Hello,

We service power transformers and need a replacement moving parts holder for an on-load tap changer. This is the swinging crank that takes the driver's push and carries the moving contacts across to the next fixed contact. We expect to use 120 a year, in a few batches.

It turns on our fixed steel stud, 20 e7, between two thrust washers whose faces are 91.5 mm apart, shimmed at fitting for end play. The lower washer is 38 mm outside, the upper 27 mm. Heights below are from the lower washer's face. The driver is a 10 mm steel plate with a slot 12.70 mm wide, centred 22 mm below that face and 89.5 mm from the stud axis. Keep 5 mm free above the plate. The contact carrier sits on the driver's side, against an upright plane 27.5 mm from the stud axis. Its foot is 28 wide and 32 high, with four 1/4-20 UNC screws put in from the carrier's side, 16 mm across by 19 mm up, centred at 110 mm. Above the upper washer, leave an 18 mm radius round the stud free for the nut and socket.

The driver pushes square to the crank with up to 280 N either way, over a 60 degree swing. The contacts drag equally hard at the same radius, 110 mm up. Tilt on the stud may let them rise or fall by 0.15 mm at most. Lost motion in the slot must stay under 0.1 mm.

Everything works in transformer oil from -25 to 105 °C, at contact potential (15 kV class, 110 kV impulse), but carries no load current. Nothing may flake or come loose. To keep our insulation distances, stay within 135 mm long, 45 mm wide and 180 mm high, and under 1 kg. The surfaces that run on the stud and in the slot must be renewable with a workshop press.

The maker is a general engineering works with machining, grinding, welding, sheet metal and moulding, and outside suppliers for castings, forgings, extrusions, heat treatment and standard parts.

Regards

---

**Two equal forces at different heights**

The driver pushes 22 mm below the lower washer; the contacts drag 110 mm above it. Both act 89.5 mm from the stud. The torque is 280 N × 89.5 mm = 25 N m. The side forces cancel, but their height difference tries to tip the holder on its stud. With the push at the driver's lower edge, the tipping moment is 280 N × 137 mm = 38 N m.

So the holder needs a long hub, a low arm for the driver and a high flange for the contacts. I put the arm at the hub's foot and the flange at its top.

**Keeping the contacts level**

A single bush at the top, with about 28.5 mm of bearing length, fails. A stud of 20 e7 in a bore of 20 E6 has up to 0.114 mm of play, so the contacts could move 0.114 × 89.5 / 28.5 = 0.36 mm. The limit is 0.15 mm. One bush through the whole hub would hold them level, but its middle would carry almost nothing and it would be hard to press in and out.

I use two bushes, one at each end. Their outer bearing edges are 90 mm apart, so the movement is 0.11 mm, or about 0.12 mm in hot oil. Their centres are about 64 mm apart, so each carries 38.4 N m / 64 mm = 600 N. That is under 2 MPa on the bore.

Running the hub directly on the stud would save two pieces, but the bore could not be renewed. The bushes are tin bronze CuSn12, 20 mm inside and 26 mm outside. A 60 degree swing spreads oil poorly, so each bore has a helical groove 2 wide and 0.8 deep. It also vents and drains the space between the bushes.

Reaming both bores after pressing would line them up, but renewed bushes would need it too, and a press cannot do that. So the bushes are turned to 20 E6, the bore of ISO 4379, with bore and outside cut in one chucking and true to each other within 0.02 mm. The hub's single bore then lines them up. Pressing closes a bush by less than its greatest interference of 0.048 mm, so at least 0.040 + 0.040 - 0.048 = 0.032 mm of play is left on the stud. Bores out of true by the full 0.02 mm take up part of that, and 0.012 mm stays free, or about 0.006 mm at -25 °C. They can also tilt the holder a little further, by 0.02 × 89.5 / 90 = 0.02 mm at the contacts, which brings the movement in hot oil to about 0.14 mm.

The upper bush has a collar 34 mm across and 4.5 mm thick, which meets the upper washer. At the bottom, the hub's own machined foot runs on the 38 mm washer. The plain bush sits 0.5 mm inside the foot, so it cannot touch that washer.

**One bronze body**

Milling the body from solid means starting with a block of about 121 × 38 × 138 mm. In bronze that weighs 4.8 kg, for a body of about 0.7 kg. A welded body would put joints at the arm and flange roots and would need truing afterwards. At 120 a year, a sand casting from a simple pattern suits better.

The metal is aluminium bronze CuAl10, taken at 250 MPa yield, which a sand casting reaches only in the grade with iron and nickel. The model says only CuAl10, so that grade, CuAl10Fe5Ni5, still has to be specified. It is a bearing metal, so the foot can run on its washer, and it needs no coating that could flake. Plain cast brass is too weak for the pressed pin described below. Aluminium would save mass, but from 20 to 105 °C it would open the pin's hole by about 0.012 mm relative to steel, twice the least interference.

The mould parts on the plane through the hub and pin axes. Hub and boss then leave the sand as half-rounds. The casting is solid, so it needs no core, and the bore is drilled. Flat sides have 1.5 degrees of draft, machined faces have 2.5 mm of stock, and the arm blends into the hub at R3.

**Arm and flange**

The arm tapers from 37 to 24.5 mm wide and from 10 to 8.5 mm thick, measured between the two axes. Bending at the hub is about 11 MPa (280 N × 70.5 mm on roughly 34 × 9.5 mm). Because the driver pushes below the arm, it also twists it, with about 20 MPa of shear near the boss. A 10 mm web from the arm's outer end to the flange's foot would add about 170 g (2,200 mm² × 10 mm), more than the mass allowance left, to relieve stresses that are already low.

The flange is the more heavily loaded. The contacts pull about 66 mm in front of its middle, which twists its root with 18 N m. At 32 mm wide and 7.5 mm thick, tapering slightly to the sides, it sees about 40 MPa of shear. A 5 mm flange would see about 75 MPa and give the screws less than one diameter of thread. Extra width helps less than extra thickness. A gusset at 42 degrees carries the load into the hub.

The four holes are tapped through. Nuts behind the flange would enter the space kept for the socket: the flange's back is only 20 mm from the stud axis. For the same reason the screws must not stand more than 2 mm out of the back. The collar's spot face is 36 mm across and stops 2 mm short of the flange's back, so the cutter spares the R2 root fillet.

**The drive pin and its grip**

A pin cast with the arm could not be renewed, and a screwed pin could work loose. I press a ground pin of 42CrMo4 into a boss 25.4 mm across. The working end is 12.66 h7, which gives 0.040 to 0.058 mm of play in the slot. Contact pressure on the 10 mm plate is about 400 MPa (280 N on a 6.33 mm radius, steel on steel), which steel of 30 HRC bears under oil.

The seat is 12.725 h5 in a 12.7 H6 hole, so it is 0.006 to 0.025 mm tight. Bronze grows more than steel, and at 105 °C the loosest fit loses about 0.005 mm of its 0.006. A press fit alone is therefore not enough. A 4 × 22 slotted spring pin to ISO 8752 crosses boss and pin, and sits 1.7 mm below the surface at each end. It is the only bought part. At 30 HRC the drive pin can still be drilled in place.

**Machining and assembly**

The foot and boss are faced, and the hub bore and pin hole finished, in one set-up, which keeps the two axes parallel. The collar seat and flange follow. Tumbling breaks the machined edges; the main exposed cast edges have R1.5.

1. Press the flanged bush in from above until its collar seats.
2. Press the plain bush in from below with a stepped mandrel that lands on the foot.
3. Press the undrilled drive pin in from below, with a 25 mm sleeve as the stop.
4. Drill boss and pin together at 4 mm, deburr, and drive in the spring pin.

**Check against the brief**

- Room: met. The holder measures 121.2 × 38 × 163 mm, against 135 × 45 × 180.
- Mass: met, at about 850 g against 1 kg.
- Stud, washers, slot and carrier: met, with hub and collar at 87 + 4.5 = 91.5 mm and the end play set by the shims at fitting. They must leave more than 0.035 mm at 20 °C, which the bronze takes up in hot oil. The boss stays 7.5 mm above the driver (5 asked), and the flange leaves a 20 mm radius for the socket (18 asked).
- Rise and fall of the contacts: met, at about 0.14 mm hot at worst with new parts, against 0.15 mm. That leaves about 0.01 mm for wear, so the bushes' life has to be worked out and a play limit set for renewing them.
- Lost motion in the slot: met, at 0.058 mm at most with a 12.70 mm slot, against 0.1 mm.
- Load of 280 N: the static stresses are low, with 40 MPa of shear in the flange against about 145 MPa at yield, and 25 MPa of bending in the pin. Fatigue at the flange's root is still to be worked out for your number of swings. The boss is not yet sound. At the tightest fit the pin presses on it with about 97 MPa. In a boss twice the hole's diameter that gives an equivalent stress of about 225 MPa, and close to 250 MPa at -25 °C. The cross hole about triples the hoop stress of 160 MPa beside it, so the bronze yields there. This stays open: closer limits on pin and hole must bring the greatest interference down before release, and the first castings need a yield test and a crack check after pressing.
- Nothing loose or flaking: the made parts are bare metal, with no coating to flake, and the bushes stay at least 0.01 mm tight. The drive pin is cross-pinned, but its loosest fit keeps only 0.001 mm in hot oil. Its grip there under the reversing push is to be worked out and tested.
- Impulse level of 110 kV: to be tested in the tap changer.
- Renewal: met for the bushes, missed for the drive pin. Pressing the plain bush upward drives both bushes out of the top, and new ones are pressed in like the first, with no reaming. The drive pin presses out once its spring pin is removed, but a new one needs drilling. The hub's foot cannot be renewed; it carries little more than the weight of holder and contacts. Before release, the cross hole must be drilled in a jig, and spare pins, ready drilled, pressed in with a guide that keeps the holes in line. How closely the holes must meet for the spring pin to go in has to be worked out, and jig and guide tried. The model has none of this yet: it drills boss and pin together.
- Volume of 120 a year: suits one pattern and batch machining. Not costed.

design.py (build123d, millimetres) builds the pieces and their assembly, and ends with product, the parts list, where each made piece names the folder of its shop programs. Its other words: joins: how the copies of a body hold; order: each copy with the way it comes from, and how far; stands: false if it is held, hung or bolted down; mounted: what a wall, door or bench holds; part_of: the larger machine; carries: the load of its use; yearly: how many are made in a year; spec: the ratings, loads, sizes and flows of such a product; tools: tool points with their payload; tolerances: datums, sizes and fits that matter, by piece.

FILE: design.py
"""Moving parts holder of a load tap changer: a bushed cast crank that swings the moving contacts."""
from functools import cache
from math import ceil, radians, tan

from build123d import *


# Body: the origin is the middle of the hub's foot, and the arm points along -X.
HUB_D, HUB_L = 38, 87
CRANK_R = 89.5
ARM_TOP = 11
ARM_T_HUB, ARM_T_BOSS = 10, 8.5
ARM_W_HUB, ARM_W_BOSS = 37, 24.5  # widths
BOSS_D, BOSS_FOOT = 25.4, -9.5
FLANGE_FACE, FLANGE_T = -27.5, 7.5
FLANGE_W = 32
FLANGE_BACK = FLANGE_FACE + FLANGE_T
FLANGE_FOOT, FLANGE_TOP = 78.5, 128.5
GUSSET_ANGLE = 42
SEAT_D, SEAT_DEPTH, SEAT_R = 36, 2.5, 0.5  # spot face for the collar, which spares the root of the flange
RIM_D, RIM_DEPTH, RIM_ANGLE = 39, 1.5, 122  # chamfer round the seat, to each side until it runs into the gusset
BORE_D = 26  # one H7 housing for both bushes
MOUTH = 0.5  # chamfer of the fitted holes

# Foundry sizes; the mould parts on the plane XZ.
DRAFT = 1.5
STOCK = 2.5
EDGE_R, BLEND_R, ROOT_R = 1.5, 3, 2

# Face for the contact assembly: four holes 1/4-20 UNC (ASME B1.1).
SCREW_D, SCREW_PITCH = 6.35, 1.27  # thread
SCREW_Z, SCREW_ACROSS, SCREW_ALONG = 110, 16, 19
SCREWS = [(i * SCREW_ACROSS / 2, SCREW_Z + k * SCREW_ALONG / 2) for i in (-1, 1) for k in (-i, i)]

# Bushes with the bore and seat of ISO 4379, 20 x 26, for the tap changer's 20 e7 pivot stud.
PIVOT_D, PIVOT_BAND = 20, [0.040, 0.053]  # E6, turned true to the outside within 0.02: 0.032 to 0.114 of play
BUSH_D, BUSH_BAND = BORE_D + 0.04, [-0.006, 0.008]  # 0.013 to 0.048 tight at the limits
BUSH_L = 25
BUSH_RECESS = 0.5  # keeps the plain bush off the thrust washer
GROOVE_W, GROOVE_DEPTH, GROOVE_LEAD = 2, 0.8, 12  # oil groove, which also vents and drains the hub
LEAD_L, LEAD_R = 1.5, 0.4  # 15 degree lead-in
COLLAR_D, COLLAR_T = 34, 4.5
BEVEL_W, BEVEL_H = 3.5, 1  # shallow bevel round the collar's top
BUSH_CHAMFER = 0.5

# Drive pin, 30 HRC so that it can be drilled in the boss, and the ISO 8752 spring pin that locks it.
PIN_HOLE_D = SLOT_W = 12.7  # the boss's hole, and the 1/2 in slot of the tap changer's driver
PIN_D = PIN_HOLE_D + 0.025  # seat, h5 in an H6 hole: 0.006 to 0.025 tight
PIN_RUN_D = SLOT_W - 0.04  # working end, h7: 0.040 to 0.058 of play in the slot
PIN_L, PIN_OUT = 49, 25
PIN_RUN_L = PIN_OUT + MOUTH  # the seat begins inside the boss
PIN_TIP_CHAMFER, PIN_TOP_CHAMFER = 1.2, 0.5
CROSS_D, CROSS_Z = 4, -1
SPRING_PIN_L, SPRING_PIN_WALL, SPRING_PIN_SLOT = 22, 0.8, 0.5
SPRING_PIN_CHAMFER = 0.4
PIN_TIP = BOSS_FOOT - PIN_OUT
PIN_CROSS_Z = CROSS_Z - PIN_TIP

UP = (Align.CENTER, Align.CENTER, Align.MIN)


def off_parting(edges):
    """The edges that do not lie in the parting plane."""
    return edges.filter_by(lambda edge: edge.center().Y < -0.01)


def drafted(outline, depth):
    """A block that stands on the parting plane, with draft on all its sides."""
    with BuildPart() as block:
        extrude(outline.sketch, depth, dir=(0, -1, 0))
        draft(block.faces().filter_by(Plane.XZ, reverse=True), Plane.XZ, DRAFT)
    return block.part


def half_arm():
    """The arm with its boss, on one side of the parting."""
    high = 2 * ARM_TOP
    with BuildPart() as arm:
        # Arm, narrowing and thinning toward the boss
        with BuildSketch():
            Polygon((0, 0), (-CRANK_R, 0), (-CRANK_R, -ARM_W_BOSS / 2), (0, -ARM_W_HUB / 2), align=None)
        extrude(amount=high)
        with BuildSketch(Plane.XZ, mode=Mode.PRIVATE) as side:
            Polygon((-CRANK_R, ARM_TOP - ARM_T_BOSS), (0, ARM_TOP - ARM_T_HUB), (0, HUB_L), (-CRANK_R, HUB_L), align=None)
        add(drafted(side, HUB_D), mode=Mode.INTERSECT)
        fillet(arm.faces().sort_by(Axis.Y)[0].edges().sort_by(Axis.Z)[0], EDGE_R)
        # Boss, with its seam at the arm's end
        with BuildSketch(Plane.XY.offset(high)):
            with Locations(Location((-CRANK_R, 0), 180)):
                Circle(BOSS_D / 2)
            split(bisect_by=Plane.XZ)
        extrude(amount=-2 * high)
        fillet(off_parting(arm.edges(Select.NEW)).filter_by_position(Axis.Z, 0, high - 1), ROOT_R)
        # Drafted top, flush over arm and boss
        split(bisect_by=Plane.XY.offset(ARM_TOP).rotated((DRAFT, 0, 0)), keep=Keep.BOTTOM)
        fillet(off_parting(arm.faces().sort_by(Axis.Z)[-1].edges()).sort_by(Axis.X)[:-1], EDGE_R)
    return arm.part


@cache
def casting():
    """The body as the pattern forms it: solid, with stock on the faces that are machined."""
    front, deck, high = FLANGE_FACE - STOCK, HUB_L + SEAT_DEPTH, FLANGE_TOP + STOCK
    left, middle, slope = -CRANK_R - BOSS_D, -CRANK_R / 2, tan(radians(GUSSET_ANGLE))
    with BuildPart() as cast:
        # Flange and gusset
        with BuildSketch(Plane.XZ, mode=Mode.PRIVATE) as side:
            Polygon((front, FLANGE_FOOT + STOCK * slope), (0, FLANGE_FOOT + FLANGE_FACE * slope),
                    (0, high + STOCK), (front, high + STOCK), align=None)
        add(drafted(side, FLANGE_W / 2))
        fillet(cast.faces().sort_by(Axis.Y)[0].edges().sort_by(Axis.Z)[0], EDGE_R)
        split(bisect_by=Plane.XY.offset(high), keep=Keep.BOTTOM)
        # Hub, blended into the gusset
        with BuildSketch(Plane.XY.offset(high)):
            Circle(HUB_D / 2)
            split(bisect_by=Plane.XZ)
        extrude(amount=BOSS_FOOT - high)
        fillet(off_parting(cast.edges(Select.NEW)).filter_by_position(Axis.Z, 0, FLANGE_TOP), ROOT_R)
        # Arm, blended into the hub
        add(half_arm())
        fillet(off_parting(cast.edges(Select.NEW)), BLEND_R)
        # Drafted ends of boss and hub, and the back of the flange
        with BuildSketch(Plane.XZ, mode=Mode.PRIVATE) as side:
            Polygon((left, BOSS_FOOT - STOCK), (middle, BOSS_FOOT - STOCK), (middle, -STOCK), (HUB_D, -STOCK),
                    (HUB_D, deck), (FLANGE_BACK, deck), (FLANGE_BACK, FLANGE_TOP), (left, FLANGE_TOP), align=None)
            fillet(side.vertices().filter_by(lambda corner: abs(corner.X - FLANGE_BACK) < 0.01), ROOT_R)
        add(drafted(side, RIM_D / 2), mode=Mode.INTERSECT)
        cheek = cast.faces().filter_by(Plane.XZ).sort_by(Axis.Y)[0]
        fillet(cheek.edges().sort_by(Axis.Z)[-1], EDGE_R)
        mirror(about=Plane.XZ)
    return cast.part


def make_body():
    with BuildPart() as body:
        add(casting())
        # Machined faces: boss, hub foot, collar seat and flange; their tumbled edges are drawn sharp
        with BuildSketch(Plane.XY, Plane((-CRANK_R, 0, BOSS_FOOT))):
            Circle(HUB_D)
        extrude(amount=-2 * STOCK, mode=Mode.SUBTRACT)
        with BuildSketch(Plane.XZ) as seat:
            with Locations((0, HUB_L)):
                Rectangle(SEAT_D / 2, 2 * SEAT_DEPTH, align=Align.MIN)
            fillet(seat.vertices().group_by(Axis.X)[-1].sort_by(Axis.Y)[0], SEAT_R)
        revolve(axis=Axis.Z, mode=Mode.SUBTRACT)
        with BuildSketch(Plane.YZ.offset(FLANGE_FACE)):
            with Locations((0, SCREW_Z)):
                Rectangle(HUB_D, HUB_L)
        extrude(amount=-2 * STOCK, mode=Mode.SUBTRACT)
        # Chamfer round the hub's top
        tip, flank = HUB_L - RIM_DEPTH, 2 * SEAT_DEPTH
        with BuildSketch(Plane.XZ.rotated((0, 0, -RIM_ANGLE))):
            with Locations((RIM_D / 2, tip)):
                Polygon((0, 0), (flank, flank), (-flank, flank), align=None)
        revolve(axis=Axis.Z, revolution_arc=2 * RIM_ANGLE, mode=Mode.SUBTRACT)
        with Locations((0, 0, tip)), PolarLocations(RIM_D / 2, 2, -RIM_ANGLE, 2 * RIM_ANGLE, endpoint=True):
            Cone(0, flank, flank, align=UP, mode=Mode.SUBTRACT)
        # Housing of the bushes and pin hole, chamfered where the pieces go in
        with Locations(Plane.XY.offset(HUB_L), Plane.YX):
            CounterSinkHole(BORE_D / 2, BORE_D / 2 + MOUTH, HUB_L, 90)
        with Locations(Plane((-CRANK_R, 0, BOSS_FOOT), z_dir=(0, 0, -1))):
            CounterSinkHole(PIN_HOLE_D / 2, PIN_HOLE_D / 2 + MOUTH, PIN_L, 90)
        # Tapped holes of the flange
        with BuildSketch(Plane.YZ.offset(FLANGE_FACE)):
            with Locations(*SCREWS):
                Circle(SCREW_D / 2)
        extrude(amount=FLANGE_T, mode=Mode.SUBTRACT)
        # Cross hole, drilled with the drive pin in place
        with Locations(Plane((-CRANK_R, 0, CROSS_Z), z_dir=(0, -1, 0))):
            Hole(CROSS_D / 2)
    return body.part


def oil_groove(start, length):
    """The turns of a right-hand groove that runs out at both ends of a bush's bore."""
    with BuildPart() as turn:
        with BuildLine():
            Helix(GROOVE_LEAD, GROOVE_LEAD, PIVOT_D / 2)
        with BuildSketch(Plane.XZ):
            with Locations((PIVOT_D / 2, 0)):
                Rectangle(2 * GROOVE_DEPTH, GROOVE_W, align=(Align.CENTER, Align.MAX))
        sweep(is_frenet=True)
    return [Pos(Z=start + n * GROOVE_LEAD) * turn.part for n in range(-1, ceil((length + GROOVE_W) / GROOVE_LEAD))]


def make_flanged_bush():
    """The origin is the middle of the collar's underside."""
    bore, seat, rim = PIVOT_D / 2, BUSH_D / 2, COLLAR_D / 2
    with BuildPart() as bush:
        with BuildSketch(Plane.XZ) as section:
            Polygon((bore, -BUSH_L), (seat - LEAD_R, -BUSH_L), (seat, LEAD_L - BUSH_L), (seat, 0),
                    (rim, 0), (rim, COLLAR_T - BEVEL_H), (rim - BEVEL_W, COLLAR_T), (bore, COLLAR_T), align=None)
            chamfer(section.vertices().group_by(Axis.X)[0], BUSH_CHAMFER)
        revolve(axis=Axis.Z)
        add(oil_groove(-BUSH_L, BUSH_L + COLLAR_T), mode=Mode.SUBTRACT)
    return bush.part


def make_plain_bush():
    """Both ends are alike."""
    bore, seat = PIVOT_D / 2, BUSH_D / 2
    with BuildPart() as bush:  # lies inside the hub's foot
        with BuildSketch(Plane.XZ) as section:
            Polygon((bore, 0), (seat - LEAD_R, 0), (seat, LEAD_L), (seat, BUSH_L - LEAD_L),
                    (seat - LEAD_R, BUSH_L), (bore, BUSH_L), align=None)
            chamfer(section.vertices().group_by(Axis.X)[0], BUSH_CHAMFER)
        revolve(axis=Axis.Z)
        add(oil_groove(0, BUSH_L), mode=Mode.SUBTRACT)
    return bush.part


def make_drive_pin():
    """The origin is the middle of the working end."""
    with BuildPart() as pin:
        Cylinder(PIN_RUN_D / 2, PIN_RUN_L, align=UP)
        with Locations((0, 0, PIN_RUN_L)):
            Cylinder(PIN_D / 2, PIN_L - PIN_RUN_L, align=UP)
        chamfer(pin.edges().sort_by(Axis.Z)[0], PIN_TIP_CHAMFER)
        chamfer(pin.edges().sort_by(Axis.Z)[-1], PIN_TOP_CHAMFER)
        # Cross hole, drilled in one pass with the boss
        with Locations(Plane((0, 0, PIN_CROSS_Z), z_dir=(0, -1, 0))):
            Hole(CROSS_D / 2)
    return pin.part


def make_spring_pin():
    """Slotted spring pin to ISO 8752, at its fitted diameter; free, it is 4.4 to 4.6 across."""
    with BuildPart() as pin:
        Cylinder(CROSS_D / 2, SPRING_PIN_L)
        chamfer(pin.edges().filter_by(GeomType.CIRCLE), SPRING_PIN_CHAMFER)
        Hole(CROSS_D / 2 - SPRING_PIN_WALL)
        with Locations((0, CROSS_D / 2)):
            Box(SPRING_PIN_SLOT, CROSS_D, SPRING_PIN_L, mode=Mode.SUBTRACT)
    return pin.part


FOOT = -PIN_TIP  # height of the hub's foot in the assembly

if __name__ == "__main__":
    assembly = Compound(children=[
        Location((0, 0, FOOT)) * make_body(),  # Body-1
        Location((0, 0, FOOT + HUB_L)) * make_flanged_bush(),  # Flanged bush-1
        Location((0, 0, FOOT + BUSH_RECESS)) * make_plain_bush(),  # Plain bush-1
        Location((-CRANK_R, 0, 0)) * make_drive_pin(),  # Drive pin-1
        Location((-CRANK_R, 0, PIN_CROSS_Z), (90, 0, 0)) * make_spring_pin(),  # Spring pin-1
    ])

DRIVE_FORCE = 280  # newtons at the drive pin: 25 N m about the pivot
ON_FOOT = [(HUB_D + BORE_D) / 4, 0, 0]  # the hub's foot runs on the tap changer's thrust washer

# The holder is one rigid body; its pivot stud, driver and contacts belong to the tap changer.
# It has no joint of its own: in use all of it swings about 60 degrees on that stud
product = {
    "name": "Tap changer moving parts holder",
    "yearly": 120,
    "part_of": "load tap changer",
    "stands": False,
    "mounted": ["Flanged bush-1", "Plain bush-1"],  # they turn on the stud and are not held fast
    # The made pieces are bare metal: they work under insulating oil.
    "pieces": {
        "Body": {"folder": "body", "material": "bronze CuAl10", "finish": "#6e5c32 bronze"},
        "Flanged bush": {"folder": "flanged_bush", "material": "bronze CuSn12", "finish": "#b88f3c bronze"},
        "Plain bush": {"folder": "plain_bush", "material": "bronze CuSn12", "finish": "#b88f3c bronze"},
        "Drive pin": {"folder": "drive_pin", "material": "alloy steel 42CrMo4", "finish": "steel"},
        "Spring pin": {"bought": f"slotted spring pin ISO 8752 {CROSS_D} x {SPRING_PIN_L}",
                       "material": "spring steel", "finish": "blackened steel", "grams": 1.3},
    },
    "joins": [
        ["Flanged bush-1", "Body-1", "press"],
        ["Plain bush-1", "Body-1", "press"],
        ["Drive pin-1", "Body-1", "press"],
        # The spring pin grips by springing open; it is drawn closed to the size of its holes
        ["Spring pin-1", "Body-1", "press"],
        ["Spring pin-1", "Drive pin-1", "press"],
    ],
    "order": [
        {"put": ["Body-1"]},
        {"put": ["Flanged bush-1"], "from": [0, 0, 1], "travel": 70},
        {"put": ["Plain bush-1"], "from": [0, 0, -1], "travel": 40},  # by a stepped mandrel that lands on the foot
        {"put": ["Drive pin-1"], "from": [0, 0, -1], "travel": 30},  # undrilled, by a sleeve that lands on the boss
        # Now boss and pin are cross-drilled in one pass
        {"put": ["Spring pin-1"], "from": [0, -1, 0], "travel": 30},
    ],
    "carries": [{"on": ["Drive pin-1"], "newtons": DRIVE_FORCE, "way": [0, 1, 0]}],
    # The electrical ratings are the tap changer's; the holder is live under its oil and is taken to carry no load current
    "spec": {
        "volts": 15000, "amps": 600, "hz": 60, "ka": 10, "bil_kv": 110, "watts_lost": 0, "cooling": "ONAN",
        "celsius": [-25, 105], "size": [CRANK_R + (HUB_D + BOSS_D) / 2, HUB_D, FOOT + FLANGE_TOP], "grams": 850,
        "mates": [["Body-1", "1/4-20"], ["Flanged bush-1", f"ISO 4379 bore {PIVOT_D} E6"],
                  ["Plain bush-1", f"ISO 4379 bore {PIVOT_D} E6"], ["Drive pin-1", f"driver slot {SLOT_W}"],
                  ["Body-1", f"thrust washer {PIVOT_D} x {HUB_D}"]],
        "swap": {"pull": [0, 0, 1], "grip": "Body-1", "live": False, "tools": True},
        # The drag of the contacts on the flange balances the driver's torque; they are taken to run at the crank's radius
        "loads": [{"on": "Drive pin-1", "newtons": DRIVE_FORCE, "way": [0, 1, 0], "at": [-CRANK_R, 0, PIN_OUT / 2]},
                  {"on": "Body-1", "newtons": DRIVE_FORCE, "way": [0, -1, 0], "at": [-CRANK_R, 0, FOOT + SCREW_Z]}],
    },
    "tolerances": {
        "Body": {"general": "ISO 2768-mK",
                 "datums": [ON_FOOT, [BORE_D / 2, 0, HUB_L / 2], [PIN_HOLE_D / 2 - CRANK_R, 0, ARM_TOP / 2]],
                 "features": [{"at": [0, 0, HUB_L / 2], "d": BORE_D, "size": "H7", "ra": 1.6},
                              {"at": [-CRANK_R, 0, ARM_TOP / 2], "d": PIN_HOLE_D, "size": "H6", "position": 0.04},
                              {"at": [FLANGE_FACE, 0, SCREW_Z], "place": 0.1},
                              {"at": ON_FOOT, "place": 0.1, "ra": 1.6}]},
        "Drive pin": {"features": [{"at": [PIN_D / 2, 0, PIN_CROSS_Z], "size": "h5"},
                                   {"at": [PIN_RUN_D / 2, 0, PIN_OUT / 2], "size": "h7", "ra": 0.4}]},
        # The bore is held true to the outside, as no reamer lines the bushes up
        **{name: {"datums": [[BUSH_D / 2, 0, z]],
                  "features": [{"at": [BUSH_D / 2, 0, z], "size": BUSH_BAND},
                               {"at": [0, 0, z], "d": PIVOT_D, "size": PIVOT_BAND, "position": 0.02, "ra": 0.8}]}
           for name, z in [("Flanged bush", -BUSH_L / 2), ("Plain bush", BUSH_L / 2)]},
        # Cut through both pieces at assembly: the cross hole
        "together": [["Body", "Drive pin"]],
    },
}
